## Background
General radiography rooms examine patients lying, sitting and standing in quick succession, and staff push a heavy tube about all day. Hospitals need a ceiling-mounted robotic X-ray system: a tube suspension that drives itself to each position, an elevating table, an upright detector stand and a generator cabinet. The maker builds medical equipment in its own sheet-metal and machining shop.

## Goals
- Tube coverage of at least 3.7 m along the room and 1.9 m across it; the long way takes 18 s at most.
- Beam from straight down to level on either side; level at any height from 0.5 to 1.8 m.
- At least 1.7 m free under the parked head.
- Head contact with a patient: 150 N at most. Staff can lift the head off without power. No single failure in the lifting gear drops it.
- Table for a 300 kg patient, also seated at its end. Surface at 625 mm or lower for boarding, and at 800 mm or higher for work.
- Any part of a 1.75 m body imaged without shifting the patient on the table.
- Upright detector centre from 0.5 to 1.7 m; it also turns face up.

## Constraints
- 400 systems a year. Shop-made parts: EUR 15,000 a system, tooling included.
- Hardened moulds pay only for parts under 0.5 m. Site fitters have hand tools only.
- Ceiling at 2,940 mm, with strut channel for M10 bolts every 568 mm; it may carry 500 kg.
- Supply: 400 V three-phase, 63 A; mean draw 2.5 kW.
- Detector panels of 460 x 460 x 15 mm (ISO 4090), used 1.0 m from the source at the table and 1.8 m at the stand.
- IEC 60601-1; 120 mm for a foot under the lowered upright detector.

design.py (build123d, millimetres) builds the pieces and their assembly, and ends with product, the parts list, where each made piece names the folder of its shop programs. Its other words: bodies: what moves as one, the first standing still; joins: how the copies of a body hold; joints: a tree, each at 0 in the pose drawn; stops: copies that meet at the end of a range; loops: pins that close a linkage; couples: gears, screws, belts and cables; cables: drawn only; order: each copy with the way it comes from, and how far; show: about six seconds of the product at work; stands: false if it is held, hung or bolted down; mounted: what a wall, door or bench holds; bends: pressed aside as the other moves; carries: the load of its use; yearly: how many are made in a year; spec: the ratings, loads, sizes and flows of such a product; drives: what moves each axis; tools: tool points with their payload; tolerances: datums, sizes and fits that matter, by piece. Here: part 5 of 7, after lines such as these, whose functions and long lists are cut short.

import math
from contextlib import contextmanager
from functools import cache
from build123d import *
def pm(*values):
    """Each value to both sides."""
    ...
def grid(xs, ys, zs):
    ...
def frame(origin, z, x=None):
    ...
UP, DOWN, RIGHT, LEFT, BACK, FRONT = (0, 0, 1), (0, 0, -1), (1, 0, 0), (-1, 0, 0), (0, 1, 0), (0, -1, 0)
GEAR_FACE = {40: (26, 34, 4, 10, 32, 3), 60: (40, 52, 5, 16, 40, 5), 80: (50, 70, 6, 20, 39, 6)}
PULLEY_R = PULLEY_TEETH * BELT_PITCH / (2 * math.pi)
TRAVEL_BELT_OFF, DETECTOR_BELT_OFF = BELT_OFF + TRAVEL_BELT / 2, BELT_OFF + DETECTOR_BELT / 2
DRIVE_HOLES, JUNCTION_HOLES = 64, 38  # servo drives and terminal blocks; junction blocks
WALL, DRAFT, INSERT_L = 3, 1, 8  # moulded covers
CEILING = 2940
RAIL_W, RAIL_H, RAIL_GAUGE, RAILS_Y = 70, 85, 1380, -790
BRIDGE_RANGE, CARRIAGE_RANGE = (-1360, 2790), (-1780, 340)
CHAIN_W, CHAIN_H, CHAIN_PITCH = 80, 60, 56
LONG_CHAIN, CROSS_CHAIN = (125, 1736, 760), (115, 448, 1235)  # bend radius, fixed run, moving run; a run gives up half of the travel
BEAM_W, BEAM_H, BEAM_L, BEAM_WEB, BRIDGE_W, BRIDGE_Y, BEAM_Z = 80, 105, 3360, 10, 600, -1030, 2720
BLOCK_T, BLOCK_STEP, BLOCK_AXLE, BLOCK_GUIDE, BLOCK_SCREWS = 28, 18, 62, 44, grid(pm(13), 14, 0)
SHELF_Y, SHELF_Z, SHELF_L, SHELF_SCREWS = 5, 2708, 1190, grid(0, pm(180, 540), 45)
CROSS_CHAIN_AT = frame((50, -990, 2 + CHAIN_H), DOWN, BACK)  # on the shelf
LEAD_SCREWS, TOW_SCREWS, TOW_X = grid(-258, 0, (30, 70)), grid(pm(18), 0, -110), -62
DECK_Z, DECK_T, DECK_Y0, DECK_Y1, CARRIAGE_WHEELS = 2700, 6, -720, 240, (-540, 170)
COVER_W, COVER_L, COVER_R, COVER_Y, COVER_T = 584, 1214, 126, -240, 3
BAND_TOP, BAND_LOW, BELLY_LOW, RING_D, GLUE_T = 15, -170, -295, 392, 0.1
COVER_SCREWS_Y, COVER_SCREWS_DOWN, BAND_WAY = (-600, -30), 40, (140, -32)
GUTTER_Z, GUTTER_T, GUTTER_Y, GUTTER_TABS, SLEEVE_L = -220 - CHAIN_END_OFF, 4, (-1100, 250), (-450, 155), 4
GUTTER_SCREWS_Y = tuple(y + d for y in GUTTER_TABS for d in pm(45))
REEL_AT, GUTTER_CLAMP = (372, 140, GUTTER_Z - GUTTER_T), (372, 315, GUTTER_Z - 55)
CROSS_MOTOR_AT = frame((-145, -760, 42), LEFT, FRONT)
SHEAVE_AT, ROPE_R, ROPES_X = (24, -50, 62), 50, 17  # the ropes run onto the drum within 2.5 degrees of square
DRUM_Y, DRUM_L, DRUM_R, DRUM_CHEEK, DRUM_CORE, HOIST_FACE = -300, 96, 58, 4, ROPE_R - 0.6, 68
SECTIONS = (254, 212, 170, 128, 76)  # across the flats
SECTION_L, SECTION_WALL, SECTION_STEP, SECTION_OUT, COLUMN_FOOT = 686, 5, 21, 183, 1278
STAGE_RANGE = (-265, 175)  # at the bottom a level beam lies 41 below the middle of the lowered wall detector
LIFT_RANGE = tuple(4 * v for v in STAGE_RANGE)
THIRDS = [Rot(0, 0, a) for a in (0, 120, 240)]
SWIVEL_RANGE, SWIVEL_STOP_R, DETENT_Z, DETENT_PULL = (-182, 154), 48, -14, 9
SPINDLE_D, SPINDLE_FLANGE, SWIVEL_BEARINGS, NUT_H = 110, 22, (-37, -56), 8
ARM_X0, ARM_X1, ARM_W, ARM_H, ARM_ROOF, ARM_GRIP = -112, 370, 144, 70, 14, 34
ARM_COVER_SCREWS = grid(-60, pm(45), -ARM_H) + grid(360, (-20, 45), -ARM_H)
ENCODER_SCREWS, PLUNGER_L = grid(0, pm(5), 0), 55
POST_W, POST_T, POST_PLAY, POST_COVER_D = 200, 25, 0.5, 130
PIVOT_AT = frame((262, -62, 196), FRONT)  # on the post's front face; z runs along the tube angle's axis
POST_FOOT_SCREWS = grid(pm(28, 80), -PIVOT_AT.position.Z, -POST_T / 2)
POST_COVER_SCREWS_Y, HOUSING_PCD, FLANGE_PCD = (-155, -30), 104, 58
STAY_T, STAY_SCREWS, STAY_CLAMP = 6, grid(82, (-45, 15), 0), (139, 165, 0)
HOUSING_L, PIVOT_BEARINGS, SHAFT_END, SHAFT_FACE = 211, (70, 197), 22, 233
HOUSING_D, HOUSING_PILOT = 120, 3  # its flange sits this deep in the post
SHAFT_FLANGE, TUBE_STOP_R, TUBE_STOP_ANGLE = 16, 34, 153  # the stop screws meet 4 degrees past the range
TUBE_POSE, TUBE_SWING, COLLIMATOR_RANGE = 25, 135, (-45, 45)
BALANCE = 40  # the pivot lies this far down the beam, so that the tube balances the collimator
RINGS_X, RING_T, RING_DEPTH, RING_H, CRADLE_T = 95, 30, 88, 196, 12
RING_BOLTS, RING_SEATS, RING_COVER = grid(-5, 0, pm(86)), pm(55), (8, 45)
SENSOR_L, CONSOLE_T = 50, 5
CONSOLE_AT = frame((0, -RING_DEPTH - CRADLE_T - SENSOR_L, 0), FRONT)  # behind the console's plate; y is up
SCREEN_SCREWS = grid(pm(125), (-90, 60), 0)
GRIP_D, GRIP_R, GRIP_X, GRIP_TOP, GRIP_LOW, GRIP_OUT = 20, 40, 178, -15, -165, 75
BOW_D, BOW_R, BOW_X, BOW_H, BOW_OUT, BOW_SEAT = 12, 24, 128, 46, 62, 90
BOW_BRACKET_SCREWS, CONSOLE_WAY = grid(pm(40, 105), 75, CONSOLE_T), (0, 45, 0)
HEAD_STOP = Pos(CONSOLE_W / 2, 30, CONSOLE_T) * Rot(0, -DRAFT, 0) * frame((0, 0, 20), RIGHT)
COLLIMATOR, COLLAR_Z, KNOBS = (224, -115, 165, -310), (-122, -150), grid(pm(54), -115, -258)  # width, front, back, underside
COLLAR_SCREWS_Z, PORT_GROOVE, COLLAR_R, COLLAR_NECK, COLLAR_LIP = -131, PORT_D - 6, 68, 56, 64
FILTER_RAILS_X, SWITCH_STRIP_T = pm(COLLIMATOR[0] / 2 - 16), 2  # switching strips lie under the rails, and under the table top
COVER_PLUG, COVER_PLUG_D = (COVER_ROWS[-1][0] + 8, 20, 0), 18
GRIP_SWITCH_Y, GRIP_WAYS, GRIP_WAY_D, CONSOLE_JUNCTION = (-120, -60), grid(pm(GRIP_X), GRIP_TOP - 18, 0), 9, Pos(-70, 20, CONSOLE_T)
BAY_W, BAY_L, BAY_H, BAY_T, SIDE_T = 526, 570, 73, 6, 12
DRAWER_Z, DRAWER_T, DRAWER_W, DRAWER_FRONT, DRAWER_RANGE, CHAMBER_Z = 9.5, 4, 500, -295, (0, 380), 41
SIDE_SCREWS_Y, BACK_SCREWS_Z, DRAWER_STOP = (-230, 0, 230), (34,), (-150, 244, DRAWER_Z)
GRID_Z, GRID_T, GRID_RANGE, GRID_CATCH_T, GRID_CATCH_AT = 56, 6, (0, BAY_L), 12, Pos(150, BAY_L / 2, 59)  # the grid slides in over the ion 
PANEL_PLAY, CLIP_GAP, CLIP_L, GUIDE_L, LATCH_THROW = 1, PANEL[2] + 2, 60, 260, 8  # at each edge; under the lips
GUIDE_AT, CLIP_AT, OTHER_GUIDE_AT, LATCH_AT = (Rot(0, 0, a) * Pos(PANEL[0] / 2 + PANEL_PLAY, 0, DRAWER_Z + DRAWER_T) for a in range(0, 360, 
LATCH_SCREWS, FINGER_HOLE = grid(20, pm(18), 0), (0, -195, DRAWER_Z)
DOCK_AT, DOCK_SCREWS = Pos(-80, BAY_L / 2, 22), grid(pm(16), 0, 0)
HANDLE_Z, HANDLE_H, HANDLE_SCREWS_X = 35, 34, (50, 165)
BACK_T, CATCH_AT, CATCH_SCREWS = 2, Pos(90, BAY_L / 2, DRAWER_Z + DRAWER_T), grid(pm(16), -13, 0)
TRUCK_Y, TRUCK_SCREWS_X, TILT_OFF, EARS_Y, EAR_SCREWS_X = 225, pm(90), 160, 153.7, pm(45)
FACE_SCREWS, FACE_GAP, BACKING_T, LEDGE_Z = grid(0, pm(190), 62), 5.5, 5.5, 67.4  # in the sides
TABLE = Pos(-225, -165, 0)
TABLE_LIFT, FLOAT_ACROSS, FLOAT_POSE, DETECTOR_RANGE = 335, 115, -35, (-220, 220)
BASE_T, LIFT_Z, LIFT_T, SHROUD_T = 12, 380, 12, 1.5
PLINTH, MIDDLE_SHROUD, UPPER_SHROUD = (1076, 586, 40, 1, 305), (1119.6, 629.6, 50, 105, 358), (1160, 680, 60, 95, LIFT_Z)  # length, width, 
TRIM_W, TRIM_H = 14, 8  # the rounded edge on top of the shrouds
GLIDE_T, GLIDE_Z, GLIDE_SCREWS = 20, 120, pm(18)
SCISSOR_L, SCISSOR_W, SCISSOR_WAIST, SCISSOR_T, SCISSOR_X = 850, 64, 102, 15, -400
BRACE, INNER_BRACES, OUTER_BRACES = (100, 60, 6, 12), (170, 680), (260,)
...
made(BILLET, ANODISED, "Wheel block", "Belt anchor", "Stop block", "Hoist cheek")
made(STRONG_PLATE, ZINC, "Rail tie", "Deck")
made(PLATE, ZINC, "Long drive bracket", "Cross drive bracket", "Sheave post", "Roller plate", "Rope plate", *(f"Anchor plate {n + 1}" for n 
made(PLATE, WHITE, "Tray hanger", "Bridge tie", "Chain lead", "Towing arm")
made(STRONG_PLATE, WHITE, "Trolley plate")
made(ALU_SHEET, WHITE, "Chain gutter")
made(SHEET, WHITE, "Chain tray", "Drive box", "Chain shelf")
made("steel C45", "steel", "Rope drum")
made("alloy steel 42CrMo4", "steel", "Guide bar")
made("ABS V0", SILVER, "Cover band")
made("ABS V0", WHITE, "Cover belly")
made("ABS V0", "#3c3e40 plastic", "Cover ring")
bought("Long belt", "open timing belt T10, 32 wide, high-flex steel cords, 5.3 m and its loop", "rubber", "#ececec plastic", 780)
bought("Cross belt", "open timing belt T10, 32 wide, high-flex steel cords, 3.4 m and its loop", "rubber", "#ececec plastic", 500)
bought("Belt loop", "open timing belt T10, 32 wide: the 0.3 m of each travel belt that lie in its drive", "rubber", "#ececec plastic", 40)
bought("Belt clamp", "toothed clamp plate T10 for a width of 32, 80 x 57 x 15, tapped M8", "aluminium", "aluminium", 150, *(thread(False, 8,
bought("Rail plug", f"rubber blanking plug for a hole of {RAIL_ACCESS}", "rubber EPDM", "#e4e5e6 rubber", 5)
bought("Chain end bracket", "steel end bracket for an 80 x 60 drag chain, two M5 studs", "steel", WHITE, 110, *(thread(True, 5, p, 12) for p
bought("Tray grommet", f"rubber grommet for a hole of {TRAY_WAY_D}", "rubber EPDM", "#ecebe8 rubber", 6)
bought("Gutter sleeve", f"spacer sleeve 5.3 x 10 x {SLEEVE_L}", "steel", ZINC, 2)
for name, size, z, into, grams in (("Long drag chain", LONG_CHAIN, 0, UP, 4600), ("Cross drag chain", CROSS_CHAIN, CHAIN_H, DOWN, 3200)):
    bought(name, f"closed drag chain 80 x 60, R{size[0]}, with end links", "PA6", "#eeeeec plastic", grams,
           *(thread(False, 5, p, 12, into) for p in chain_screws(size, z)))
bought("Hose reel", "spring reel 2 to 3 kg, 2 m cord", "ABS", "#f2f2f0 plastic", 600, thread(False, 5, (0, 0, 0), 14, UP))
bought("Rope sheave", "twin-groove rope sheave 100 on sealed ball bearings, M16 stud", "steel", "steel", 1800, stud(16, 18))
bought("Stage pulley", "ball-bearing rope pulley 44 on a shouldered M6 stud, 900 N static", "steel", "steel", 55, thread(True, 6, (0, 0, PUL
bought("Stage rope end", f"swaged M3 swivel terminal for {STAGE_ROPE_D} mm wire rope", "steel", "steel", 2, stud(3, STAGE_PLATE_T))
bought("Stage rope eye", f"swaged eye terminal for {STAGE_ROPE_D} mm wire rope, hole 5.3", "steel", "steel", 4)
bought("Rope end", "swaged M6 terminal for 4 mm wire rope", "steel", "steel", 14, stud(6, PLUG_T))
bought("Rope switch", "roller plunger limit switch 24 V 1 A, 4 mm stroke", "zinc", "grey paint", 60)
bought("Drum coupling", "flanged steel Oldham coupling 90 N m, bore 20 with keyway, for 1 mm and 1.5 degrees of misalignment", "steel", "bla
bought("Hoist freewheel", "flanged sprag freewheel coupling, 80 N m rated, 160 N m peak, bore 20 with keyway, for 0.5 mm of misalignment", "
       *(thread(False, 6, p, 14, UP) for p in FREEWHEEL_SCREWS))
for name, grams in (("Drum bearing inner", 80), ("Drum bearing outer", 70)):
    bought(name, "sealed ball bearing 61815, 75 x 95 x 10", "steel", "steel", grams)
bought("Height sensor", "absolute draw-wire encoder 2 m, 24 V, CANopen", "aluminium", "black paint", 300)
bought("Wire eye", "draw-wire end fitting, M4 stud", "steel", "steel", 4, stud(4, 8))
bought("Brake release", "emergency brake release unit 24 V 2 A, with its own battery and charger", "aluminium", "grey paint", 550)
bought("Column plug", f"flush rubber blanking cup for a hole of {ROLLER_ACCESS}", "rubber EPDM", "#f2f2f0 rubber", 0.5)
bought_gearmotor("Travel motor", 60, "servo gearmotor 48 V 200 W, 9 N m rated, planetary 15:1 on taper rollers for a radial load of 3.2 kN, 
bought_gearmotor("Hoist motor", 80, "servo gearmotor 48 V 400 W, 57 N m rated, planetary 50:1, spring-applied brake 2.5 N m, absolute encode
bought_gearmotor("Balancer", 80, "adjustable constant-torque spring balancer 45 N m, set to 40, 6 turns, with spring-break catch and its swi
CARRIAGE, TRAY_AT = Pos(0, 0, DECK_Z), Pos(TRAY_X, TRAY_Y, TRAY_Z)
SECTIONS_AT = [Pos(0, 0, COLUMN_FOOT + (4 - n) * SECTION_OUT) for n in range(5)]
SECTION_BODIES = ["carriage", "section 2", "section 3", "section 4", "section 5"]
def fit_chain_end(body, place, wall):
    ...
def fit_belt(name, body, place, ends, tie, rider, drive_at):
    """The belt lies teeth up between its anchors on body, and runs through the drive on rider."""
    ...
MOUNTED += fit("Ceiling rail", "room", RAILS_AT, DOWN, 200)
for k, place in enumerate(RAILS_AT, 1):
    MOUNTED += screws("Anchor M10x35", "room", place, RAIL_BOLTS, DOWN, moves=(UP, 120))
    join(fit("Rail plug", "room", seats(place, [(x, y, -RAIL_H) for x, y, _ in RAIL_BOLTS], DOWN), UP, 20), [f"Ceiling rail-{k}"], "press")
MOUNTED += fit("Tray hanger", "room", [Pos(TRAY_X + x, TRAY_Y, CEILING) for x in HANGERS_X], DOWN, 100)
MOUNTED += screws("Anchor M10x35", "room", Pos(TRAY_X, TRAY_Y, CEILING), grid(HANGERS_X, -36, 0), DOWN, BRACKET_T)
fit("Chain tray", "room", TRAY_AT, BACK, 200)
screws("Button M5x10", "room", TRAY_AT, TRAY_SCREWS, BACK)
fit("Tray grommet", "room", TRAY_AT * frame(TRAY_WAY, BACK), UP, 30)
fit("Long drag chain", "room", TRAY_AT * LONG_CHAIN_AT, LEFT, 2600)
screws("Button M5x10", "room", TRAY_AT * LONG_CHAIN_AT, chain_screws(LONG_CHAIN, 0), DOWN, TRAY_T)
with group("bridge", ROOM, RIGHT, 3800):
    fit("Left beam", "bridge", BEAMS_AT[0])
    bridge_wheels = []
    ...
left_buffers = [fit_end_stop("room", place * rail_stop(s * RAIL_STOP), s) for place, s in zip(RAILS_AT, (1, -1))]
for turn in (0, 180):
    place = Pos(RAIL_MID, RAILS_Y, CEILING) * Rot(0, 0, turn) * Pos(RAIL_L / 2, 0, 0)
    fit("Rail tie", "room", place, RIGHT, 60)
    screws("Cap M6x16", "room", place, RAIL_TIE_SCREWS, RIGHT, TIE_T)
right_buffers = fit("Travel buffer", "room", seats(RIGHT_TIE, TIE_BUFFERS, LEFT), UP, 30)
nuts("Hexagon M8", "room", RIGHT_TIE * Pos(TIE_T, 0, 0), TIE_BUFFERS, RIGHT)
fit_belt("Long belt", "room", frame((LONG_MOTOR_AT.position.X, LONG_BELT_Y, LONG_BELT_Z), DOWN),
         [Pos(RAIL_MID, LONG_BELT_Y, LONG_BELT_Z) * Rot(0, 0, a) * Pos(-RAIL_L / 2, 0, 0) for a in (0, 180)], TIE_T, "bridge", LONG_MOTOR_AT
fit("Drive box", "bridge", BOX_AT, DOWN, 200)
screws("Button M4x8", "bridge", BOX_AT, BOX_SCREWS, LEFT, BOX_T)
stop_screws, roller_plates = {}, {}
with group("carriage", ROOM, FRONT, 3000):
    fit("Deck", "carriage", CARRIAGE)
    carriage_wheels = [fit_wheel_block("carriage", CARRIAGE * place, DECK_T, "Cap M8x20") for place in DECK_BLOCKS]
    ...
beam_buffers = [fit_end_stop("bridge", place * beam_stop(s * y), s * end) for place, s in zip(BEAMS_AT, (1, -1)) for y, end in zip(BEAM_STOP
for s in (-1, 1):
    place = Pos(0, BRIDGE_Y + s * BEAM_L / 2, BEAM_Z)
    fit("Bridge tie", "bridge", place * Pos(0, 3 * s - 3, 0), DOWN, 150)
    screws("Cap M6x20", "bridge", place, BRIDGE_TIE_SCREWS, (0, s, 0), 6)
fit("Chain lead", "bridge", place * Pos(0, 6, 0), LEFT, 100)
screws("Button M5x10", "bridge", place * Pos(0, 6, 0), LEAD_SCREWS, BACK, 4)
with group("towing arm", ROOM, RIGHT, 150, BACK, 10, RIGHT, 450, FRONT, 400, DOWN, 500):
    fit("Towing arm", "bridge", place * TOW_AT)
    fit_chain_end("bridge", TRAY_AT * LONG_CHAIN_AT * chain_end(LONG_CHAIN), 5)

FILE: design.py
screws("Cap M5x12", "bridge", place * TOW_AT, TOW_SCREWS, BACK, 5)
fit_belt("Cross belt", "bridge", CROSS_BELT_AT,
         [Pos(CROSS_BELT_AT.position.X, BRIDGE_Y, CROSS_BELT_AT.position.Z) * Rot(0, 0, a) * Pos(-BEAM_L / 2, 0, 0) for a in pm(90)], 6,
         "carriage", CARRIAGE * CROSS_MOTOR_AT)
with group("carriage cover", ROOM, DOWN, 1500):
    band = fit("Cover band", "carriage", CARRIAGE * Pos(0, COVER_Y, 0))
    belly = fit("Cover belly", "carriage", CARRIAGE * Pos(0, 0, -GLUE_T), DOWN, 50)
    join(band + fit("Cover ring", "carriage", CARRIAGE * Pos(0, 0, BELLY_LOW - 2 * GLUE_T), DOWN, 50), belly, "glue")  # solvent cement
for side, s in BAND_SIDES:
    screws("Button M5x10", "carriage", CARRIAGE * side, grid(0, [s * y for y in COVER_SCREWS_Y], -COVER_SCREWS_DOWN), RIGHT)
GUTTER_SEATS = grid(-COVER_T, GUTTER_SCREWS_Y, -COVER_SCREWS_DOWN)
fit("Gutter sleeve", "carriage", seats(CARRIAGE * BAND_SIDE, GUTTER_SEATS, RIGHT), UP, 30)
with group("chain gutter", ROOM, RIGHT, 100):
    fit("Chain gutter", "carriage", CARRIAGE)
    fit_chain_end("carriage", SHELF_AT * CROSS_CHAIN_AT * chain_end(CROSS_CHAIN), GUTTER_T)
screws("Cap M5x14", "carriage", CARRIAGE * BAND_SIDE, GUTTER_SEATS, RIGHT, SLEEVE_L + GUTTER_T)
fit("Hose reel", "carriage", CARRIAGE * frame(REEL_AT, DOWN), UP, 40)
screws("Countersunk M5x12", "carriage", CARRIAGE, [REEL_AT], UP, GUTTER_T)
fit("Chain shelf", "bridge", SHELF_AT, RIGHT, 150)
screws("Button M5x10", "bridge", SHELF_AT, SHELF_SCREWS, RIGHT, 2)
fit("Cross drag chain", "bridge", SHELF_AT * CROSS_CHAIN_AT, LEFT, 100, BACK, 150)
screws("Button M5x10", "bridge", SHELF_AT * CROSS_CHAIN_AT, chain_screws(CROSS_CHAIN, CHAIN_H), UP, 2)
fit("Hose clamp", "carriage", CARRIAGE * frame(GUTTER_CLAMP, BACK), UP, 30)
screws("Cap M8x16", "carriage", CARRIAGE, [GUTTER_CLAMP], FRONT, GUTTER_T)

# Table and wall stand lie within the head's reach: no stop keeps it off them, only the controller, from the absolute encoders
# In the top 140 of the lift it also holds the beam within 10 degrees of straight down, so that a hand cannot swivel the head into cover, gutter or reel
joint("bridge", "slide", "room", "bridge", (0, RAILS_Y, CEILING - RAIL_H / 2), RIGHT, BRIDGE_RANGE)
joint("carriage", "slide", "bridge", "carriage", (0, 0, DECK_Z + BLOCK_AXLE), BACK, CARRIAGE_RANGE)
stops("bridge", BRIDGE_RANGE, (bridge_wheels[0], left_buffers[0]), (bridge_wheels[1], right_buffers[0]))
stops("carriage", CARRIAGE_RANGE, *zip(carriage_wheels[:2], beam_buffers))
for name, body, place, motor in (("long pulley", "bridge", LONG_MOTOR_AT, long_motor), ("cross pulley", "carriage", CARRIAGE * CROSS_MOTOR_AT, cross_motor)):
    joint(name, "hinge", body, name, point(place, 0, 0, 0), way(place, UP))
    COUPLES.append({"follows": name, "drive": body, "ratio": math.degrees(1 / PULLEY_R) * (-1 if body == "bridge" else 1), "cable": True})
    drive(body, motor, 280, 800, 300)  # 0.64 N m x 15 x 0.94 on the pulley's 31.8 mm
joint("column", "slide", "carriage", "section 5", (0, 0, COLUMN_FOOT + SECTION_L / 2), UP, LIFT_RANGE)
stops("column", LIFT_RANGE, (stop_screws[4], roller_plates[3]), ("Rope plate-1", lift_buffer))
for n in (1, 2, 3):
    joint(SECTION_BODIES[n], "slide", SECTION_BODIES[n - 1], SECTION_BODIES[n], point(SECTIONS_AT[n], 0, 0, SECTION_L / 2), UP, STAGE_RANGE)
COUPLES += [{"follows": follows, "drive": leads, "ratio": ratio, "cable": True} for follows, leads, ratio in (("section 4", "column", 0.25), ("section 3", "section 4", 1), ("section 2", "section 3", 1))]
joint("drum", "hinge", "carriage", "drum", point(CARRIAGE * hoist_face(1), 0, 0, HOIST_FACE), RIGHT)
COUPLES.append({"follows": "drum", "drive": "column", "ratio": math.degrees(1 / ROPE_R), "cable": True})
drive("column", hoist_motor, 1140, 3000, 200)  # 1.27 N m x 50 x 0.9 on the drum's 50 mm

# ---- Arm and head
made("steel C45", "steel", "Spindle", "Pivot shaft")
made(BILLET, WHITE, "Arm", "Pivot post", "Pivot housing", "Console plate")
made(BILLET, ANODISED, "Tube saddle", "Tube cap", "Cradle plate")
made(ALU_SHEET, WHITE, "Arm cover")
made(STRONG_PLATE, WHITE, "Hose stay")
made(PLATE, ZINC, "Handle bracket")
made("PC-ABS V0", WHITE_PLASTIC, "Post cover", "Tube cover", "Console shell")
made(PROFILE, "#dcdde0 paint", "Lower handle", "Upper handle")
for name, grams in (("Bearing cone", 70), ("Bearing cup", 55)):
    bought(name, "taper roller bearing 32907, 35 x 55 x 14", "steel", "steel", grams)
bought("Lock nut", "self-locking shaft nut KMK 7, M35 x 1.5", "steel", "steel", 60, thread(False, 35, (0, 0, 0), NUT_H, UP))
bought("Index plunger", "sprung index plunger M16, pin 8, pull knob", "steel", "#e8e8e8 paint", 90, stud(16, PLUNGER_L))
bought("Index pin", "sprung index plunger M16, pin 8, pull knob", "steel", "steel", 130)
bought("Swivel encoder", "magnetic absolute encoder 14 bit, 24 V, CANopen", "aluminium", "black paint", 10, *(thread(False, 3, p, 7, UP) for p in ENCODER_SCREWS))
bought("Pivot coupling", "steel Oldham coupling 90 N m, bores 20 with keyway and flat, for 1 mm and 1.5 degrees of misalignment", "steel", "blackened steel", 700)
bought_gearmotor("Tube motor", 80, "servo actuator 48 V 100 W, 30 N m rated, 60 N m peak, strain wave gear size 20, 120:1, brake 0.5 N m, absolute encoder, drive with safe torque off built in", 1500)
bought("Tube assembly", "rotating-anode X-ray tube 150 kV in its oil-filled, lead-lined housing, with fan and thermal switch", "aluminium", "#d8d4c4 paint", 21000)
bought("Force sensor", "six-axis force and torque sensor 500 N, 80 N m, 24 V, CANopen", "aluminium", "aluminium", 450,
       *(thread(False, 6, p, 16, along) for z, along in ((0, DOWN), (-SENSOR_L, UP)) for p in circle_of(Pos(0, 0, z), FLANGE_PCD)))
bought("Touch screen", "12-inch touch panel computer 24 V 25 W", "glass", "black plastic", 1700, *(thread(False, 4, (x, y, CONSOLE_T), 10, UP) for x, y, _ in SCREEN_SCREWS))
COLLIMATOR_NAME = "automatic X-ray collimator 24 V with light field, on a friction swivel"
bought("Collimator collar", COLLIMATOR_NAME, "aluminium", DARK, 500, *(thread(False, 5, point(t, COLLAR_R, 0, COLLAR_SCREWS_Z), 13, way(t, LEFT)) for t in THIRDS))
bought("Collimator", COLLIMATOR_NAME, "aluminium", WHITE, 9500)
bought("Collimator knob", "push-on knob 34, shaft 6", "ABS", "#8a8c90 plastic", 12)
bought("Console grommet", "rubber grommet for a hole of 26", "rubber EPDM", "black rubber", 3)
bought("Grip switch", "self-adhesive ribbon switch 12 x 60, 24 V 1 A", "PVC", "#3c3e40 plastic", 4)
bought("Head bumper", "self-adhesive safety ribbon switch 10 x 234, closes at 10 N, monitored, 24 V", "PVC", WHITE_PLASTIC, 6)
bought("Lead grommet", f"push-in rubber grommet for a hole of {GRIP_WAY_D}", "rubber EPDM", "#ecebe8 rubber", 0.5)
bought("Cover plug", f"rubber blanking plug for a hole of {COVER_PLUG_D}", "rubber EPDM", "#3c3e40 rubber", 1)
PIECES["Encoder magnet"] = {"bought": "MAGNET 6x3"}
ARM = Pos(0, 0, COLUMN_FOOT)
PIVOT = ARM * PIVOT_AT
TURNED = PIVOT * Rot(0, 0, TUBE_POSE)
HEAD = TURNED * frame((0, BALANCE, SHAFT_FACE + CRADLE_T + RING_DEPTH), BACK)
CONSOLE = HEAD * CONSOLE_AT

fit("Spindle", "section 5", ARM, DOWN, 100)

screws("Countersunk M6x35", "section 5", ARM, ports(SECTIONS[-1], -SPINDLE_FLANGE), DOWN)
spindle_stop, = screws("Cap M6x10", "section 5", ARM, [SPINDLE_STOP], DOWN)
join(fit("Encoder magnet", "section 5", ARM * frame((0, 0, SWIVEL_BEARINGS[1] + 7), DOWN), UP, 40), ["Spindle-1"], "glue")
with group("arm", ROOM, DOWN, 100):
    fit("Arm", "arm", ARM)
    arm_stop, = screws("Cap M6x10", "arm", ARM, [ARM_STOP], UP)
    for z, out in zip(SWIVEL_BEARINGS, (UP, DOWN)):
        cone, cup = fit_unit([("Bearing cone", "section 5"), ("Bearing cup", "arm")], ARM * Pos(0, 0, z), out, 60)
        join([cup], ["Arm-1"], "press")
fit("Lock nut", "section 5", ARM * frame((0, 0, SWIVEL_BEARINGS[1]), DOWN), UP, 40)
plunger = fit_unit([("Index plunger", "arm"), ("Index pin", "index pin")], ARM * PLUNGER_AT, UP, 80)
with group("pivot", ROOM, FRONT, 200):
    fit("Pivot post", "arm", PIVOT)
    tube_motor = fit_unit([("Tube motor", "arm")], PIVOT * Pos(0, 0, -POST_T), DOWN, 60) + [enter("Tube motor shaft", "head", TURNED * Pos(0, 0, -POST_T))]
    STEPS[-1][-1]["put"] = tube_motor
    screws("Countersunk M6x35", "arm", PIVOT, circle_of(Pos(0, 0, -HOUSING_PILOT), GEAR_FACE[80][1]), UP)
    fit("Pivot coupling", "head", TURNED, UP, 60)
    with group("pivot bearing", PIVOT, UP, 100):
        fit("Pivot housing", "arm", PIVOT)
        for z, out in zip(PIVOT_BEARINGS, (DOWN, UP)):
            cone, cup = fit_unit([("Bearing cone", "head"), ("Bearing cup", "arm")], PIVOT * Pos(0, 0, z), out, 100)
            join([cup], ["Pivot housing-1"], "press")
        screws("Cap M5x12", "arm", PIVOT, HOUSING_STOPS, UP)
        with group("pivot shaft", TURNED, UP, 220):
            fit("Pivot shaft", "head", TURNED)
            screws("Cap M5x12", "head", TURNED, [SHAFT_STOP], DOWN, SHAFT_FLANGE)
        fit("Lock nut", "head", PIVOT * frame((0, 0, PIVOT_BEARINGS[0]), DOWN), UP, 90)
    screws("Cap M6x35", "arm", PIVOT, HOUSING_SCREWS, DOWN, POST_T - HOUSING_PILOT)
screws("Cap M8x50", "arm", PIVOT, POST_FOOT_SCREWS, FRONT, ARM_GRIP)
with group("arm cover", ROOM, DOWN, 50):
    fit("Arm cover", "arm", ARM * Pos(0, 0, -ARM_H))
    fit("Swivel encoder", "arm", ARM * Pos(0, 0, -ARM_H))
    screws("Countersunk M3x8", "arm", ARM * Pos(0, 0, -ARM_H), ENCODER_SCREWS, DOWN, 3)
screws("Button M4x10", "arm", ARM, ARM_COVER_SCREWS, DOWN, 3)
fit("Post cover", "arm", PIVOT, DOWN, 150)
for s in (-1, 1):
    screws("Button M4x10", "arm", PIVOT, grid(s * POST_W / 2, POST_COVER_SCREWS_Y, -POST_T / 2), (s, 0, 0), POST_PLAY + WALL - 0.16)
fit("Hose stay", "arm", PIVOT, UP, 30, RIGHT, 100)
screws("Cap M6x16", "arm", PIVOT, STAY_SCREWS, UP, STAY_T)
fit("Hose clamp", "arm", PIVOT * Pos(*STAY_CLAMP[:2], STAY_T), UP, 30)
screws("Cap M8x16", "arm", PIVOT, [STAY_CLAMP], DOWN)
REAR_CRADLE, FRONT_CRADLE = TURNED * Pos(0, BALANCE, SHAFT_FACE), CONSOLE * frame((0, 0, -SENSOR_L), DOWN, LEFT)
RINGS_AT = [HEAD * Rot(0, a, 0) * Pos(RINGS_X, 0, 0) for a in (0, 180)]
fit("Cradle plate", "head", REAR_CRADLE, UP, 50)
screws("Countersunk M6x25", "head", REAR_CRADLE, FLANGE_SCREWS, UP, CRADLE_T)
fit("Tube saddle", "head", RINGS_AT, FRONT, 50)
screws("Cap M8x25", "head", REAR_CRADLE, CRADLE_SCREWS, DOWN)
tube = fit("Tube assembly", "head", HEAD, FRONT, 150)
join(fit("Tube cap", "head", [place * Rot(180, 0, 0) for place in RINGS_AT], BACK, 100), tube, "clamp")
for place in RINGS_AT:
    screws("Cap M6x40", "head", place, RING_BOLTS, FRONT, 25, (UP, 110))
with group("force sensor", CONSOLE, UP, 100):
    fit("Cradle plate", "head", FRONT_CRADLE)
    fit("Force sensor", "head", CONSOLE * Pos(0, -BALANCE, 0), UP, 50)
    screws("Countersunk M6x25", "head", FRONT_CRADLE, FLANGE_SCREWS, UP, CRADLE_T)
screws("Cap M8x25", "head", FRONT_CRADLE, CRADLE_SCREWS, DOWN)
with group("console plate", CONSOLE, UP, 50):
    console_plate = fit("Console plate", "head", CONSOLE)
    fit("Console grommet", "head", CONSOLE * Pos(*CONSOLE_WAY), UP, 20)
    join(fit("Lead grommet", "head", seats(CONSOLE * Pos(0, 0, CONSOLE_T), GRIP_WAYS, UP), UP, 20), console_plate, "press")
    fit_drive("head", CONSOLE * CONSOLE_JUNCTION, "Junction block", JUNCTION_HOLES)
    fit("Handle bracket", "head", CONSOLE, UP, 30)
    screws("Button M4x10", "head", CONSOLE, BOW_BRACKET_SCREWS, DOWN, CONSOLE_T)
screws("Countersunk M6x16", "head", CONSOLE, FLANGE_SCREWS, UP, CONSOLE_T)
with group("console shell", CONSOLE, UP, 100):
    fit("Console shell", "head", CONSOLE)
    fit_button("Stop button", "head", CONSOLE * HEAD_STOP, WALL)
fit("Upper handle", "head", CONSOLE * BOW_AT, UP, 30)
screws("Cap M6x16", "head", CONSOLE * BOW_AT, grid(pm(BOW_X), 0, 0), DOWN, 4, (UP, 260))
fit("Touch screen", "head", CONSOLE, UP, 100)
screws("Button M4x10", "head", CONSOLE, SCREEN_SCREWS, DOWN)
with group("lower handle", CONSOLE, UP, 100):
    handle = fit("Lower handle", "head", CONSOLE)
    join(fit("Grip switch", "head", seats(CONSOLE, grid(pm(GRIP_X), 0, GRIP_OUT), UP), DOWN, 20), handle, "glue")
screws("Cap M8x20", "head", CONSOLE, grid(pm(GRIP_X), GRIP_TOP, 0), DOWN)
for place in (HEAD, HEAD * Rot(0, 0, 180)):
    cover = fit("Tube cover", "head", place, RIGHT, 260)
    join(fit("Cover plug", "head", place * frame(COVER_PLUG, RIGHT), UP, 15), cover, "press")
    for s in (-1, 1):
        screws("Button M4x8", "head", place, [(RINGS_X + RING_COVER[0], RING_COVER[1], s * RING_H / 2)], (0, 0, s), 2, (UP, 40))
collimator = fit_unit([("Collimator collar", "head"), ("Collimator", "collimator")], HEAD, DOWN, 60)
for third, side in zip(THIRDS, (RIGHT, LEFT, LEFT)):
    screws("Set M5x16", "head", HEAD * third, [(PORT_GROOVE / 2, 0, COLLAR_SCREWS_Z)], RIGHT, 16, (UP, 20, way((third * frame((0, 0, 0), RIGHT)).inverse(), side), 280))
join(fit("Collimator knob", "collimator", seats(HEAD, KNOBS, FRONT), UP, 30), collimator[1:], "press")
join(fit("Head bumper", "collimator", seats(HEAD, grid(FILTER_RAILS_X, sum(BUMPER_Y) / 2, COLLIMATOR[3]), UP), DOWN, 20), collimator[1:], "glue")

joint("swivel", "hinge", "section 5", "arm", point(ARM, 0, 0, -40), UP, SWIVEL_RANGE, after={"detent": DETENT_PULL}, holds_by=[plunger[1], "Spindle-1"])
stops("swivel", SWIVEL_RANGE, *[(arm_stop, spindle_stop)] * 2)
joint("detent", "slide", "arm", "index pin", point(ARM * PLUNGER_AT, 0, 0, 0), LEFT, (0, DETENT_PULL))
stops("detent", (0, DETENT_PULL), plunger, plunger)
joint("tube angle", "hinge", "arm", "head", point(PIVOT, 0, 0, sum(PIVOT_BEARINGS) / 2), FRONT, [v - TUBE_POSE for v in pm(TUBE_SWING)])
drive("tube angle", tube_motor, 30, 60, 25)  # 0.32 N m x 120 x 0.8; the drive's current limit sets the peak
joint("collimator", "hinge", "head", "collimator", point(HEAD, 0, 0, COLLAR_Z[1]), way(HEAD, UP), COLLIMATOR_RANGE, holds_by=collimator)
TOOLS.append({"on": collimator[1], "at": point(HEAD, 0, 0, COLLIMATOR[3] + 13), "payload_kg": 2})  # filters and dose meter

# ---- Detector housings
made(ALU_SHEET, WHITE, "Detector base")
made(SHEET, WHITE, "Detector back")
made(ALU_SHEET, ANODISED, "Drawer")
made(PROFILE, ANODISED, "Detector side", "Panel clip", "Panel guide")
made("PC", "#2a2c2e plastic", "Detector lid")
made("PC-ABS V0", WHITE_PLASTIC, "Table handle", "Wall handle")
made("ABS V0", WHITE, "Detector face")
bought("Detector panel", "wireless flat-panel detector 43 x 43 cm, 100 um pixels", "carbon fibre", "black plastic", 3800)
bought("Ion chamber", "three-field ion chamber with preamplifier, 24 V", "aluminium", "grey paint", 1000)
for name, focus, finish in (("Table grid", 1000, "grey paint"), ("Wall grid", 1800, SILVER)):  # either fits both housings
    bought(name, f"anti-scatter grid 10:1, focused at {focus}, in a steel slide-in frame with a handle", "aluminium", finish, 1700)
bought("Grid catch", "magnetic catch 25 N with floating poles", "aluminium", "aluminium", 25, *(thread(False, 4, p, 10, FRONT) for p in DOCK_SCREWS))
bought("Drawer catch", "magnetic catch 40 N with floating poles", "aluminium", "aluminium", 35, *(thread(False, 4, p, 10, UP) for p in CATCH_SCREWS))
bought("Detector grommet", "rubber grommet for a hole of 18", "rubber EPDM", "black rubber", 1.5)
LATCH_NAME = "spring-loaded slide latch, 8 mm throw, with thumb lug"
bought("Panel latch", LATCH_NAME, "zinc", "grey paint", 70, *(thread(False, 4, p, 10, UP) for p in LATCH_SCREWS))
bought("Panel latch bolt", LATCH_NAME, "acetal (POM)", "white plastic", 7)
bought("Panel dock", "charging dock of the flat-panel detector, 24 V 1.5 A, four sprung pins", "PBT", "black plastic", 40, *(thread(False, 4, p, 10, FRONT) for p in DOCK_SCREWS))
bought("Face backing", f"radiolucent carbon and foam sandwich sheet {BACKING_T} thick, 0.3 mm aluminium equivalent, cut to size", "carbon fibre", "black plastic", 660)
bought("Face spacer", f"rubber spacer 4.3 x 10 x {FACE_GAP}", "rubber EPDM", "black rubber", 0.5)
bought("Stand keypad", "self-adhesive membrane keypad 24 V, four keys: up, down and both ways of tilt", "PET", "grey plastic", 8)


def fit_housing(body, drawer, grid_name, place, handles):
    """All that stands on a detector's base plate. handles: piece, place and screw holes of each part of the drawer's front."""
    for side in (place * Rot(0, 0, a) * Pos(BAY_W / 2, 0, 0) for a in (0, 180)):
        fit("Detector side", body, side)
        screws("Countersunk M5x20", body, side, grid(-SIDE_T / 2 - 1, SIDE_SCREWS_Y, 0), DOWN)
    fit("Ion chamber", body, place * Pos(0, 0, CHAMBER_Z), BACK, BAY_L)
    for s in (-1, 1):
        screws("Set M5x10", body, place, [(s * DRAWER_W / 2, 0, CHAMBER_Z + 5)], (s, 0, 0), 10)
    back = fit("Detector back", body, place * Pos(0, BAY_L / 2, 0), BACK, 30)
    screws("Button M4x10", body, place * Pos(0, BAY_L / 2, 0), BACK_SCREWS, BACK, BACK_T)
    fit("Detector grommet", body, place * frame((0, BAY_L / 2, 42), BACK), UP, 20)
    fit("Panel dock", body, place * DOCK_AT, FRONT, BAY_L)
    grid_catch = fit("Grid catch", body, place * GRID_CATCH_AT, UP, 40)
    for seat in (DOCK_AT, GRID_CATCH_AT):
        screws("Button M4x10", body, place * seat, DOCK_SCREWS, BACK, BACK_T)
    held = fit(grid_name, grid_name.lower(), place * Pos(0, 0, GRID_Z), FRONT, BAY_L) + grid_catch
    joint(grid_name.lower(), "slide", body, grid_name.lower(), point(place, 0, 0, GRID_Z), way(place, FRONT), GRID_RANGE, holds_by=held, comes_out=True)
    STOPS.append({"joint": grid_name.lower(), "at": 0, "between": held})
    with group(drawer, place, FRONT, BAY_L):
        tray = fit("Drawer", drawer, place)
        join(nuts("Clinch M5", drawer, place * Pos(0, 0, DRAWER_T), [DRAWER_STOP], UP), tray, "press")
        catch = fit("Drawer catch", drawer, place * CATCH_AT, UP, 30)
        screws("Countersunk M4x12", drawer, place * CATCH_AT, CATCH_SCREWS, DOWN, DRAWER_T)
        for piece, turn, xs in handles:
            seat = place * Pos(0, DRAWER_FRONT, HANDLE_Z) * turn
            with group(f"{piece} {len(PLACES.get(piece, [])) + 1}".lower(), seat, FRONT, 30):
                handle = fit(piece, drawer, seat)
                join(fit("Insert", drawer, seats(seat, grid(xs, 0, 0), BACK), UP, 20), handle, "press")  # knurled, and set hot
            screws("Button M4x12", drawer, seat, grid(xs, 0, 0), BACK, DRAWER_T)
        fit("Detector panel", drawer, place * Pos(0, 0, DRAWER_Z + DRAWER_T))
        fit("Panel guide", drawer, [place * GUIDE_AT, place * OTHER_GUIDE_AT])
        fit("Panel clip", drawer, place * CLIP_AT)
        screws("Button M4x8", drawer, place, CLIP_SCREWS, UP, 3)
        latch = fit_unit([("Panel latch", drawer), ("Panel latch bolt", drawer + " latch")], place * LATCH_AT, UP, 60)
        screws("Countersunk M4x12", drawer, place * LATCH_AT, LATCH_SCREWS, DOWN, DRAWER_T)
    stop = screws("Cap M5x8", drawer, place, [DRAWER_STOP], DOWN, moves=(UP, 30)) + [f"Detector base-{len(PLACES['Detector base'])}"]
    joint(drawer, "slide", body, drawer, point(place, 0, 0, DRAWER_Z), way(place, FRONT), DRAWER_RANGE, holds_by=catch + back)
    stops(drawer, DRAWER_RANGE, catch + back, stop)
    joint(drawer + " latch", "slide", drawer, drawer + " latch", point(place * LATCH_AT, 15, 0, CLIP_GAP + 3), way(place, FRONT), (0, LATCH_THROW))
    stops(drawer + " latch", (0, LATCH_THROW), latch, latch)


# ---- Table
made(PLATE, DARK, "Table base", "Pedal lug")
made(BILLET, "#dcdcda paint", "Lift plate")
made(SHEET, "#85878a paint", "Plinth")
made(SHEET, WHITE, "Middle shroud", "Upper shroud")
made("acetal (POM)", "white plastic", "Shroud glide")
made(STRONG_PLATE, DARK, "Scissor arm", "Inner brace", "Outer brace")
made(STRONG_PLATE, ZINC, "Clevis")
made(PLATE, ZINC, "Shroud lifter", "Axle spacer", "Axle sleeve", "Pin keeper", "Pedal rod", "Slide tie", "Detector bracket", "Idler bracket")
made("galvanised steel DX51D", ZINC, "Top lock strip", "Cross lock strip")
made("alloy steel 42CrMo4", "steel", "Scissor axle")
made(PROFILE, ANODISED, "Pedal", "Detector runway")
made(BILLET, WHITE, "Cross slide", "Slide cap")
made(BILLET, ANODISED, "Edge rail", "Cross bearer", "End bar", "Detector truck", "Belt block")
made(HARD_PLATE, "steel", "Scissor track", "Upper track", "Lower track")
bought("Table top", "radiolucent X-ray table panel, carbon and foam sandwich 12 thick, 0.7 mm aluminium equivalent, for 300 kg", "carbon fibre", "#f0f1f5 plastic", 7600)
bought("Guard mat", "self-adhesive switching mat 2 thick, closes at 10 N, 24 V", "PVC", "#3c3e40 plastic", 120)
for name, grams in (("Lift actuator", 7800), ("Lift actuator rod", 1900)):
    bought(name, "ball screw linear actuator 48 V 400 W, 16 kN, stroke 175, with spherical bearings in both eyes, push-only nut, brake and absolute encoder", "steel", "grey paint", grams)
bought("Pedal switch", "rubber dome foot switch 24 V 1 A, 4 mm stroke", "rubber", "black rubber", 8, stud(12, 10))
bought("Release button", "push button 22 mm, 24 V 3 A", "PA6", "#e8e8e8 plastic", 30, stud(22, 12))
for name, grams in (("Top lock", 820), ("Cross lock", 620)):  # each pair holds 900 N by friction, against a push of 250 N
    bought(name, "lined permanent-magnet bar brake on a floating mount, 1500 N, released at 24 V 6 W", "steel", ZINC, grams)
bought("Axle bush", "flanged wrapped bronze bush 40 x 44 x 16.5", "bronze", "bronze", 46)
bought("Axle circlip", "circlip DIN 471, 40 x 1.75", "spring steel", "blackened steel", 6)
PIECES["Axle circlip"]["flexible"] = True
bought("Top roller", "heavy-stud track roller 22 x 13, hardened stud 12 with M12 end, full needle complement, 18 kN static", "steel", "steel", 65, thread(True, 12, (0, 0, -17), 16))
bought("Side roller", "polyamide-tyred stud roller 50 x 12, M8, sealed ball bearing", "PA6", "black plastic", 55, stud(*SIDE_ROLLER[2:4]))
bought("Float buffer", f"elastomer profile damper {FLOAT_BUFFER_D} x {FLOAT_BUFFER_H}, 11 J in 9 mm, M6 stud", "TPE", "black rubber", 10, stud(6, END_BAR_T))
for name, length, grams in (("Rail switch", RAIL_SWITCH_L, 110), ("End switch", END_SWITCH_L, 14)):
    bought(name, f"self-adhesive safety ribbon switch, {length} long, closes at 10 N, monitored, 24 V", "PVC", "#3c3e40 plastic", grams)
bought("Conductor strip", "self-adhesive two-track conductor rail 30 x 3, 24 V 1 A, cut to length", "PVC", "grey plastic", 360)
bought("Collector", "two-pole current collector with twin sprung brushes, 24 V 1 A", "PA6", "black plastic", 60)
bought("Lead clip", "cable clip for a lead of 4, with an M5 insert", "PA6", "black plastic", 3, thread(False, 5, (0, 0, 0), 9, UP))
bought("Shroud trim", f"self-adhesive quarter-round bumper profile {TRIM_W} x {TRIM_H}, 3.6 m", "rubber EPDM", "#f2f2f0 rubber", 400)
bought("Detector belt", "endless timing belt AT5, 16 wide, 1360 long, steel cords", "rubber", "#ececec plastic", 72)
bought("Detector belt clamp", "toothed clamp plate AT5 for a width of 16, 70 x 38 x 10, tapped M5", "aluminium", "aluminium", 70, *(thread(False, 5, p, BELT_BLOCK_T) for p in BELT_BLOCK_SCREWS))
bought("Detector idler", "flanged idler pulley 37 for a belt of 16, on sealed ball bearings, M8 stud", "aluminium", "aluminium", 85, stud(8, 12))
bought("Table grommet", "long rubber grommet for a hole of 18", "rubber EPDM", "black rubber", 3)
bought_gearmotor("Detector motor", 40, "servo gearmotor 48 V 50 W, 2.25 N m rated, planetary 15:1 for a radial load of 400 N, brake 0.3 N m, absolute encoder", 800)
LIFT, TABLE_BAY = TABLE * Pos(0, 0, LIFT_Z), TABLE * Pos(0, 0, TABLE_BAY_Z)
TOP, SLIDES_AT = TABLE * Pos(0, FLOAT_POSE, TOP_Z), [TABLE * Pos(x, FLOAT_POSE, SLIDE_Z) for x in pm(SLIDES_X)]

HALVES = [TABLE * Rot(0, 0, a) for a in (0, 180)]
SCISSOR_SLOPE = math.degrees(SCISSOR_ANGLES[0])
INNER_ARMS, OUTER_ARMS = TABLE * Pos(SCISSOR_X, 0, SCISSOR_LOW) * Rot(0, -SCISSOR_SLOPE, 0), TABLE * Pos(SCISSOR_X, 0, SCISSOR_HIGH) * Rot(0, SCISSOR_SLOPE, 0)
AXLE = TABLE * frame(SCISSOR_MIDDLES[0], BACK)
ACTUATOR = TABLE * Plane(CLEVIS_AT, x_dir=SCISSOR_MIDDLES[0] - CLEVIS_AT, z_dir=(SCISSOR_MIDDLES[0] - CLEVIS_AT).cross(Vector(FRONT))).location


def fit_scissor_frame(body, place, piece, braces, toward):
    """Two arms on their braces, MIG welded all round with a fillet of 5, then bored in line and bushed. toward: 1 if the tracks lie outside the arms."""
    sides = [(place * Pos(0, s * (TRACK_Y - toward * (ARM_OFF + SCISSOR_T / 2)), 0), s, s * toward) for s in (-1, 1)]
    with group(body, ROOM, UP, 400):
        with group(body + " weldment", ROOM, UP, 100):
            tubes = fit(piece, body, [place * Pos(u, 0, 0) for u in braces])
            arms = [fit("Scissor arm", body, middle, (0, s, 0), 40) for middle, s, _ in sides]
        for arm, (middle, _, out) in zip(arms, sides):
            join(tubes, arm, "weld")
            for bush, u in (("Bush", 0), ("Axle bush", SCISSOR_L / 2)):
                join(fit(bush, body, middle * frame((u, out * SCISSOR_T / 2, 0), (0, out, 0)), UP, 30), arm, "press")


CLEVIS = TABLE * Pos(CLEVIS_AT.X, 0, BASE_T)
with group("table lift", ROOM, UP, 100):
    with group("scissor", ROOM, UP, 100):
        fit_scissor_frame("inner scissor", INNER_ARMS, "Inner brace", INNER_BRACES, 1)
        fit_scissor_frame("outer scissor", OUTER_ARMS, "Outer brace", OUTER_BRACES, -1)
        with group("lift actuator", ROOM, DOWN, 300):
            fit("Clevis", "room", CLEVIS)
            actuator = fit_unit([("Lift actuator", "actuator"), ("Lift actuator rod", "actuator rod")], ACTUATOR, RIGHT, 80)
            fit("Clevis pin", "room", CLEVIS * KEEPER_AT, DOWN, 90)
            fit("Pin keeper", "room", CLEVIS * KEEPER_AT, BACK, 10, UP, 30)
            screws("Cap M6x16", "room", CLEVIS * KEEPER_AT, KEEPER_SCREWS, UP, KEEPER_T)
        fit("Axle sleeve", "inner scissor", [AXLE * Pos(0, 0, z) for z in pm((INNER_FACE + ROD_EYE_W / 2) / 2)], FRONT, 200)
        fit("Axle spacer", "inner scissor", [AXLE * Pos(0, 0, z) for z in pm(TRACK_Y)], FRONT, 200)
        axle = fit("Scissor axle", "inner scissor", AXLE, UP, AXLE_L)
        for s in (-1, 1):
            join(fit("Axle circlip", "inner scissor", AXLE * frame((0, 0, s * CIRCLIP_GROOVE[0]), (0, 0, s)), UP, 20), axle, "snap")
            fit("Scissor track", "room", TABLE * Pos(0, s * TRACK_Y, BASE_T), DOWN, 100)
            fit("Scissor track", "table frame", LIFT * frame((0, s * TRACK_Y, -LIFT_T), DOWN), DOWN, 100)
            for body, arms, place, out in (("room", "inner scissor", INNER_ARMS, -s), ("table frame", "outer scissor", OUTER_ARMS, s)):
                on_track = place * Pos(0, s * TRACK_Y, 0)
                fit("Pivot pin", body, on_track * frame((0, out * TRACK_T / 2, 0), (0, out, 0)), UP, 55)
                nuts("Hexagon M16", body, on_track, [(0, -out * TRACK_T / 2, 0)], (0, -out, 0))
                fit("Guide roller", arms, on_track * frame((SCISSOR_L, out * ARM_OFF, 0), (0, -out, 0)), UP, 35)  # through the track's slot
    MOUNTED += fit("Table base", "room", TABLE, DOWN, 50)
    screws("Countersunk M6x25", "room", TABLE, grid(TRACK_SCREWS_X, pm(TRACK_Y), 0), DOWN)
    screws("Countersunk M10x25", "room", TABLE * Pos(CLEVIS_AT.X, 0, 0), CLEVIS_SCREWS, DOWN)
    switches = fit("Pedal switch", "room", seats(TABLE, grid(PEDALS_X, PEDAL_AT.position.Y + PEDAL_SWITCH_Y, BASE_T), UP), UP, 30)
    with group("pedals", ROOM, UP, 60):
        fit("Pedal rod", "room", TABLE * PEDAL_AT * frame((0, 0, 0), RIGHT))
        for k, (x, switch) in enumerate(zip(PEDALS_X, switches), 1):
            pedal, = fit("Pedal", f"pedal {k}", TABLE * PEDAL_AT * Pos(x, 0, 0), RIGHT, 800)
            joint(f"pedal {k}", "hinge", "room", f"pedal {k}", point(TABLE * PEDAL_AT, x, 0, 0), RIGHT, PEDAL_RANGE, holds_by=[switch, pedal])
            BENDS.append([switch, pedal])
        for s, lug in zip((-1, 1), LUGS_AT):
            fit("Pedal lug", "room", TABLE * lug, (s, 0, 0), 30)
            screws("Cap M5x20", "room", TABLE * lug, [(0, 0, 0)], (s, 0, 0), TRACK_T / 2)
    screws("Countersunk M6x25", "room", TABLE, [(lug.position.X, lug.position.Y - 22, 0) for lug in LUGS_AT], DOWN)
for place in TABLE_DRIVES:
    fit_drive("room", TABLE * place)
fit_drive("room", TABLE * TABLE_TERMINALS, "Terminal block")
fit("Earth stud", "room", TABLE * Pos(*TABLE_EARTH), UP, 30)
fit_board("room", TABLE * TABLE_BOARD)
fit("Plinth", "room", HALVES, UP, 45, FRONT, 400)
for s in (-1, 1):
    screws("Button M4x8", "room", TABLE, end_screws(PLINTH, s, BASE_T / 2), (s, 0, 0))
for k, half in enumerate(HALVES, 1):
    wall = half * Pos(0, -MIDDLE_SHROUD[1] / 2, 0)
    with group(f"middle shroud {k}", half, FRONT, 12, UP, 400):
        fit("Middle shroud", "middle shroud", half)
        fit("Shroud lifter", "middle shroud", half, BACK, 50)
        screws("Button M4x6", "middle shroud", wall, LIFTER_SCREWS, FRONT)
        fit("Shroud glide", "middle shroud", [wall * frame((0, SHROUD_T, GLIDE_Z), FRONT), half * frame((MIDDLE_SHROUD[0] / 2 - SHROUD_T, 0, GLIDE_Z), RIGHT)], DOWN, 30)
        screws("Button M4x10", "middle shroud", wall, grid(GLIDE_SCREWS, 0, GLIDE_Z), FRONT)
        screws("Button M4x10", "middle shroud", half, [(MIDDLE_SHROUD[0] / 2, GLIDE_SCREWS[0], GLIDE_Z)], RIGHT)
for half in HALVES:
    screws("Button M4x10", "middle shroud", half, [(MIDDLE_SHROUD[0] / 2, GLIDE_SCREWS[1], GLIDE_Z)], RIGHT)
with group("table frame", ROOM, UP, 100):
    fit("Lift plate", "table frame", LIFT)
    fit_board("table frame", LIFT * FRAME_BOARD)
    fit_drive("table frame", LIFT * FRAME_JUNCTION, "Junction block", JUNCTION_HOLES)
    for place in (LIFT * Pos(x, 0, 0) for x in pm(SLIDES_X)):
        fit("Cross bearer", "table frame", place)
        screws("Cap M8x25", "table frame", place, BEARER_SCREWS, DOWN, LIFT_T)
        for s in (-1, 1):
            fit("Guide roller", "table frame", seats(place, grid(s * BEARER_W / 2, BEARER_ROLLERS, BEARER_AXLE), (s, 0, 0)), UP, 30)
        fit("Guide roller", "table frame", seats(place, BEARER_GUIDES, UP), UP, 30)
        cross_buffers = fit("Float buffer", "table frame", [place * frame((0, s * BEARER_L / 2, BEARER_BUFFER_Z), (0, s, 0)) for s in (-1, 1)], UP, 20)
    cross_locks = fit("Cross lock", "table frame", seats(LIFT, grid(pm(SLIDES_X - CROSS_LOCK_IN), 0, 0), UP))
    for place in PLACES["Cross lock"]:
        screws("Cap M5x16", "table frame", place, CROSS_LOCK_SCREWS, UP, LOCK_GRIP)
    fit("Table grommet", "table frame", seats(LIFT, FRAME_WAYS + [DETECTOR_MOTOR_WAY], DOWN), UP, 30)
screws("Countersunk M6x25", "table frame", LIFT, grid(TRACK_SCREWS_X, pm(TRACK_Y), 0), UP)
detector_buffers = fit("Buffer", "table frame", seats(LIFT, DETECTOR_BUFFERS, UP))
DETECTOR_MOTOR, BELT_BLOCK = TABLE * DETECTOR_MOTOR_AT * Rot(0, 0, -90), TABLE_BAY * Pos(0, DETECTOR_BELT_Y, 0)  # the motor's plug lies to the side
BELT_MIDDLE = TABLE * DETECTOR_MOTOR_AT * Pos(DETECTOR_PULLEYS_X, 0, DETECTOR_BELT_OFF)
with group("table detector", ROOM, UP, 150):
    base = fit("Detector base", "table detector", TABLE_BAY)
    trucks = fit("Detector truck", "table detector", [TABLE_BAY * Rot(0, 0, a) * Pos(0, TRUCK_Y, 0) for a in (0, 180)], DOWN, 30)
    screws("Countersunk M6x16", "table detector", TABLE_BAY, grid(TRUCK_SCREWS_X, pm(TRUCK_Y), BAY_T), UP)
    with group("detector drive", ROOM, DOWN, 60):
        fit("Detector bracket", "table frame", TABLE * DETECTOR_MOTOR_AT)
        detector_motor = fit_gearmotor("Detector motor", 40, "table frame", "detector pulley", DETECTOR_MOTOR, 3, "Button M4x10")
        fit_pulley("Detector pulley", "detector pulley", DETECTOR_MOTOR)
        fit("Idler bracket", "table frame", TABLE * DETECTOR_IDLER_AT)
        fit("Detector idler", "table frame", TABLE * DETECTOR_IDLER_AT * Pos(0, 0, 3), UP, 30)
        nuts("Hexagon M8", "table frame", TABLE * DETECTOR_IDLER_AT, [(0, 0, 0)], DOWN)
        STEPS[-1].append({"put": [enter("Detector belt", "table frame", BELT_MIDDLE)], "in_place": "threaded"})
        fit("Detector belt clamp", "table detector", BELT_BLOCK * Pos(0, 0, -BELT_BLOCK_T - AT5_BACK - AT5_LAND), FRONT, 50)
        fit("Belt block", "table detector", BELT_BLOCK, UP, 30)
    screws("Countersunk M5x25", "table detector", BELT_BLOCK, BELT_BLOCK_SCREWS, UP, BAY_T)
    fit_housing("table detector", "table drawer", "Table grid", TABLE_BAY, [("Table handle", Rot(0, a, 0), HANDLE_SCREWS_X) for a in (0, 180)])
    for place in PLACES["Detector truck"]:
        fit("Small roller", "table detector", seats(place, TRUCK_ROLLERS, BACK), UP, 30)
    fit("Detector lid", "table detector", TABLE_BAY * Pos(0, 0, BAY_H))
    screws("Button M4x8", "table detector", TABLE_BAY * Pos(0, 0, BAY_H), LID_SCREWS, UP, 2)
for place in (DETECTOR_MOTOR_AT, DETECTOR_IDLER_AT):
    screws("Cap M5x12", "table frame", TABLE * place, DETECTOR_BRACKET_SCREWS, BACK, 3)
for place in (LIFT * Rot(0, 0, a) * Pos(0, RUNWAY_Y, 0) for a in (0, 180)):
    fit("Detector runway", "table frame", place, BACK, 200)
    screws("Cap M6x16", "table frame", place, RUNWAY_SCREWS, UP)
fit("Upper shroud", "table frame", HALVES, FRONT, 400)
for s in (-1, 1):
    screws("Button M4x8", "table frame", TABLE, end_screws(UPPER_SHROUD, s, LIFT_Z - LIFT_T / 2), (s, 0, 0))
join(fit("Shroud trim", "table frame", LIFT, UP, 200), ["Lift plate-1"], "glue")
for s, place in zip((-1, 1), SLIDES_AT):
    inward = place * Rot(0, 0, 90 + 90 * s)
    with group(f"cross slide {s + 1}", ROOM, FRONT, 700):
        slide = fit("Cross slide", "cross slides", inward)
        cross_strip = fit("Cross lock strip", "cross slides", inward * Pos(CROSS_LOCK_IN, 0, 0), DOWN, 20)
        join(cross_strip + fit("Guard mat", "cross slides", inward, RIGHT, 20), slide, "glue")
        for seat, out in zip(seats(inward * Pos(SLIDE_WALL, 0, 0), SLIDE_CLIPS, RIGHT), (LEFT, RIGHT)):
            fit("Lead clip", "cross slides", seat, out, 110)
        screws("Cap M5x14", "cross slides", inward, SLIDE_CLIPS, LEFT)
FRONT_TIE, REAR_TIE = (TABLE * Pos(0, FLOAT_POSE, SLIDE_Z + SLIDE_H) * Rot(0, 0, a) for a in (180, 0))
for place in (FRONT_TIE, REAR_TIE):
    fit("Slide tie", "cross slides", place, UP, 50)
    screws("Cap M6x20", "cross slides", place, [(x + u, v, 0) for x in pm(SLIDES_X) for u, v, _ in SLIDE_TIE_SCREWS], UP, SLIDE_TIE_T)
    fit("Side roller", "cross slides", seats(place, SIDE_ROLLERS, UP), UP, 30)
top_locks = fit("Top lock", "cross slides", seats(FRONT_TIE, grid(pm(TOP_LOCK_X), SLIDE_TIE_Y, SLIDE_TIE_T), UP), UP, 30)
fit("Collector", "cross slides", REAR_TIE * Pos(TOP_LOCK_X, SLIDE_TIE_Y, SLIDE_TIE_T), UP, 30)
for place in PLACES["Top lock"] + PLACES["Collector"]:
    screws("Cap M5x14", "cross slides", place, TOP_LOCK_SCREWS, UP, LOCK_GRIP, (UP, 50))
caps = []
for button, place in zip(("Stop button", "Release button"), SLIDES_AT):
    for end in (place * Rot(0, 0, a) * Pos(0, -SLIDE_L / 2, 0) for a in (0, 180)):
        with group(f"slide cap {len(caps) + 1}", end, FRONT, 60):
            caps += fit("Slide cap", "cross slides", end)
            fit_button(button, "cross slides", end * frame((0, -CAP_WEB, CAP_BUTTON_Z), FRONT), CAP_WEB)
            fit("Top roller", "cross slides", end * frame((0, -CAP_T, CAP_AXLE), FRONT), UP, 45)
            nuts("Hexagon M12", "cross slides", end, [(0, 0, CAP_AXLE)], BACK)
        screws("Countersunk M6x35", "cross slides", end, CAP_SCREWS, FRONT, CAP_T)
with group("table top", ROOM, LEFT, 1800):
    upper_tracks = []
    for place in (TOP * Rot(0, 0, a) * Pos(0, -TOP_W / 2, 0) for a in (0, 180)):
        edge = fit("Edge rail", "table top", place)
        upper_tracks += fit("Upper track", "table top", place * Pos(0, 0, UPPER_TRACK_Z), UP, 40)
        lower_track = fit("Lower track", "table top", place * Pos(0, 0, LOWER_TRACK_Z), DOWN, 40)
        join(upper_tracks[-1:] + lower_track, edge, "glue")  # epoxy takes the shear, the screws the rollers' prying
        screws("Countersunk M6x40", "table top", place, track_screws(LOWER_TRACK_Z), DOWN, LOWER_TRACK_T)
        join(fit("Rail switch", "table top", place * frame((0, EDGE_W - TOP_TRACK_W / 2, LOWER_TRACK_Z - LOWER_TRACK_T), UP, BACK), DOWN, 20), lower_track, "glue")
    top = fit("Table top", "table top", TOP)
    strips = [fit(name, "table top", TOP * Pos(0, y, STRIP_T - TOP_T), DOWN, 60)[0] for name, y in zip(("Top lock strip", "Conductor strip"), pm(SLIDE_TIE_Y))]
    join(upper_tracks + strips, top, "glue")  # a bed of elastic adhesive, drawn as a thin line
TOP_ENDS, end_buffers = [TOP * Rot(0, 0, a) * Pos(TOP_L / 2 - END_BAR_T, 0, 0) for a in (0, 180)], []
for k, end in enumerate(TOP_ENDS, 1):
    with group(f"end bar {k}", end, RIGHT, 40):
        bar = fit("End bar", "table top", end)
        end_buffers += fit("Float buffer", "table top", seats(end, END_BUFFERS, LEFT), UP, 20)
        join(fit("End switch", "table top", end * Pos(END_BAR_T / 2, 0, -TOP_T - 2), DOWN, 40), bar, "glue")
    screws("Countersunk M8x30", "table top", end, END_BAR_SCREWS, RIGHT)

STROKE = round(ACTUATOR_OUT - ACTUATOR_L, 2)
joint("actuator", "hinge", "room", "actuator", point(ACTUATOR, 0, 0, 0), BACK)
joint("table lift", "slide", "actuator", "actuator rod", point(ACTUATOR, 200, 0, 0), way(ACTUATOR, RIGHT), (0, STROKE))
stops("table lift", (0, STROKE), actuator, actuator)
drive("table lift", actuator, 16000, 20000, 13)  # lowest, with the patient on, the scissor asks 13.9 kN
joint("inner scissor", "hinge", "room", "inner scissor", point(INNER_ARMS, 0, 0, 0), FRONT)
joint("outer scissor", "hinge", "inner scissor", "outer scissor", point(AXLE, 0, 0, 0), BACK)
joint("table frame", "hinge", "outer scissor", "table frame", point(OUTER_ARMS, 0, 0, 0), FRONT)
joint("middle shroud", "slide", "room", "middle shroud", point(TABLE, 0, 0, GLIDE_Z), UP)
LOOPS += [{"between": ["actuator rod", "inner scissor"], "at": point(AXLE, 0, 0, 0), "axis": BACK}]
LOOPS += [{"between": pair, "type": "slot", "along": RIGHT, "at": at, "axis": BACK} for pair, at in (
    (["room", "outer scissor"], point(OUTER_ARMS, SCISSOR_L, TRACK_Y, 0)), (["table frame", "inner scissor"], point(INNER_ARMS, SCISSOR_L, TRACK_Y, 0)),
    (["middle shroud", "inner scissor"], point(AXLE, 0, 0, LIFTER_Y)))]
ACROSS_RANGE = [v - FLOAT_POSE for v in pm(FLOAT_ACROSS)]
joint("top across", "slide", "table frame", "cross slides", point(LIFT, 0, 0, BEARER_AXLE), BACK, ACROSS_RANGE, holds_by=[cross_locks[1], *cross_strip])
stops("top across", ACROSS_RANGE, (caps[3], cross_buffers[1]), (caps[2], cross_buffers[0]))
joint("top along", "slide", "cross slides", "table top", point(TOP, 0, 0, -28), RIGHT, pm(FLOAT_ALONG), holds_by=[top_locks[0], strips[0]])
stops("top along", pm(FLOAT_ALONG), (end_buffers[0], caps[2]), (end_buffers[3], caps[0]))
joint("table detector", "slide", "table frame", "table detector", point(LIFT, 0, 0, RUNWAY_AXLE), RIGHT, DETECTOR_RANGE)
stops("table detector", DETECTOR_RANGE, *((trucks[0], buffer) for buffer in detector_buffers))
joint("detector pulley", "hinge", "table frame", "detector pulley", point(TABLE * DETECTOR_MOTOR_AT, 0, 0, 0), FRONT)
COUPLES.append({"follows": "detector pulley", "drive": "table detector", "ratio": -math.degrees(1 / DETECTOR_PULLEY_R), "cable": True})
drive("table detector", detector_motor, 115, 200, 100)  # 0.16 N m x 15 x 0.94 on the pulley's 19.1 mm; the drive's current limit sets the peak
CARRIES.append({"on": top, "newtons": 2950})  # a patient of 300 kg

# ---- Wall stand
made(CASTING, "#8f959e paint", "Stand foot")
made(PROFILE, WHITE, "Stand column")
made(PLATE, DARK, "Stand head", "Wall truck", "Counterweight")
made("PC-ABS V0", SILVER, "Stand cap")
made(PLATE, ZINC, "Electronics panel")
made(BILLET, WHITE, "Slot spacer", "Motor arm", "Idle arm", "Tilt tube")
made("alloy steel 42CrMo4", WHITE, "Keyed ear")
made(PLATE, WHITE, "Idle ear")
made(SHEET, WHITE, "Stand hatch")
bought_gearmotor("Stand motor", 80, "servo actuator 48 V 200 W, 25 N m rated, 56 N m peak, strain wave gear size 20, 50:1, spring-applied brake 1.3 N m, absolute encoder", 1900)
bought_gearmotor("Tilt motor", 80, "servo gearmotor 48 V 200 W, 80 N m rated, 160 N m peak, planetary 160:1, brake 1.3 N m, absolute encoder", 4300)
bought("Slot lip", "self-adhesive rubber lip strip 12 x 5", "rubber EPDM", "black rubber", 35)
bought("Sprocket", "duplex chain sprocket 06B-2, 26 teeth, bore 20 with keyway", "steel", "steel", 500, thread(False, 5, (0, 22, SPROCKET_SCREW), 12, FRONT))
bought("Chain anchor", "chain anchor bolt M6 for 06B chain", "steel", "steel", 14, stud(6, 10))
bought("Weight glide", "acetal glide button 16 on an M6 stud", "acetal (POM)", "white plastic", 1, stud(6, 8))
bought("Buffer post", f"hexagon spacer M8 x {BUFFER_POST_H}, male and female", "steel", ZINC, 355, stud(8, 14), thread(False, 8, (0, 0, BUFFER_POST_H), 14))

PIECES["Tie rod"] = {"bought": f"ROD M8x{TIE_ROD_L}"}
TRUCK, WEIGHT_AT, STAND_HEAD = STAND * Pos(0, 0, TRUCK_Z), STAND * Pos(WEIGHT_X, 0, WEIGHT_Z), STAND * Pos(0, 0, MAST_TOP)
TILT = TRUCK * frame((TILT_AT[0], 0, TILT_AT[1]), LEFT, UP)
WALL_BAY = TILT * Pos(-TILT_OFF, 0, TILT_BACK)
ARM_BUTTON_AT = TRUCK * frame((ARM_STOP_BUTTON[0], WALL_ARM_Y + WALL_ARM_T, ARM_STOP_BUTTON[1]), BACK)

MOUNTED += fit("Stand foot", "room", STAND)
fit("Buffer post", "room", STAND * Pos(SLOT_X, 0, MAST_Z))
stand_buffer, = fit("Buffer", "room", STAND * Pos(SLOT_X, 0, MAST_Z + BUFFER_POST_H))
mast, = fit("Stand column", "room", STAND * Pos(0, 0, MAST_Z))
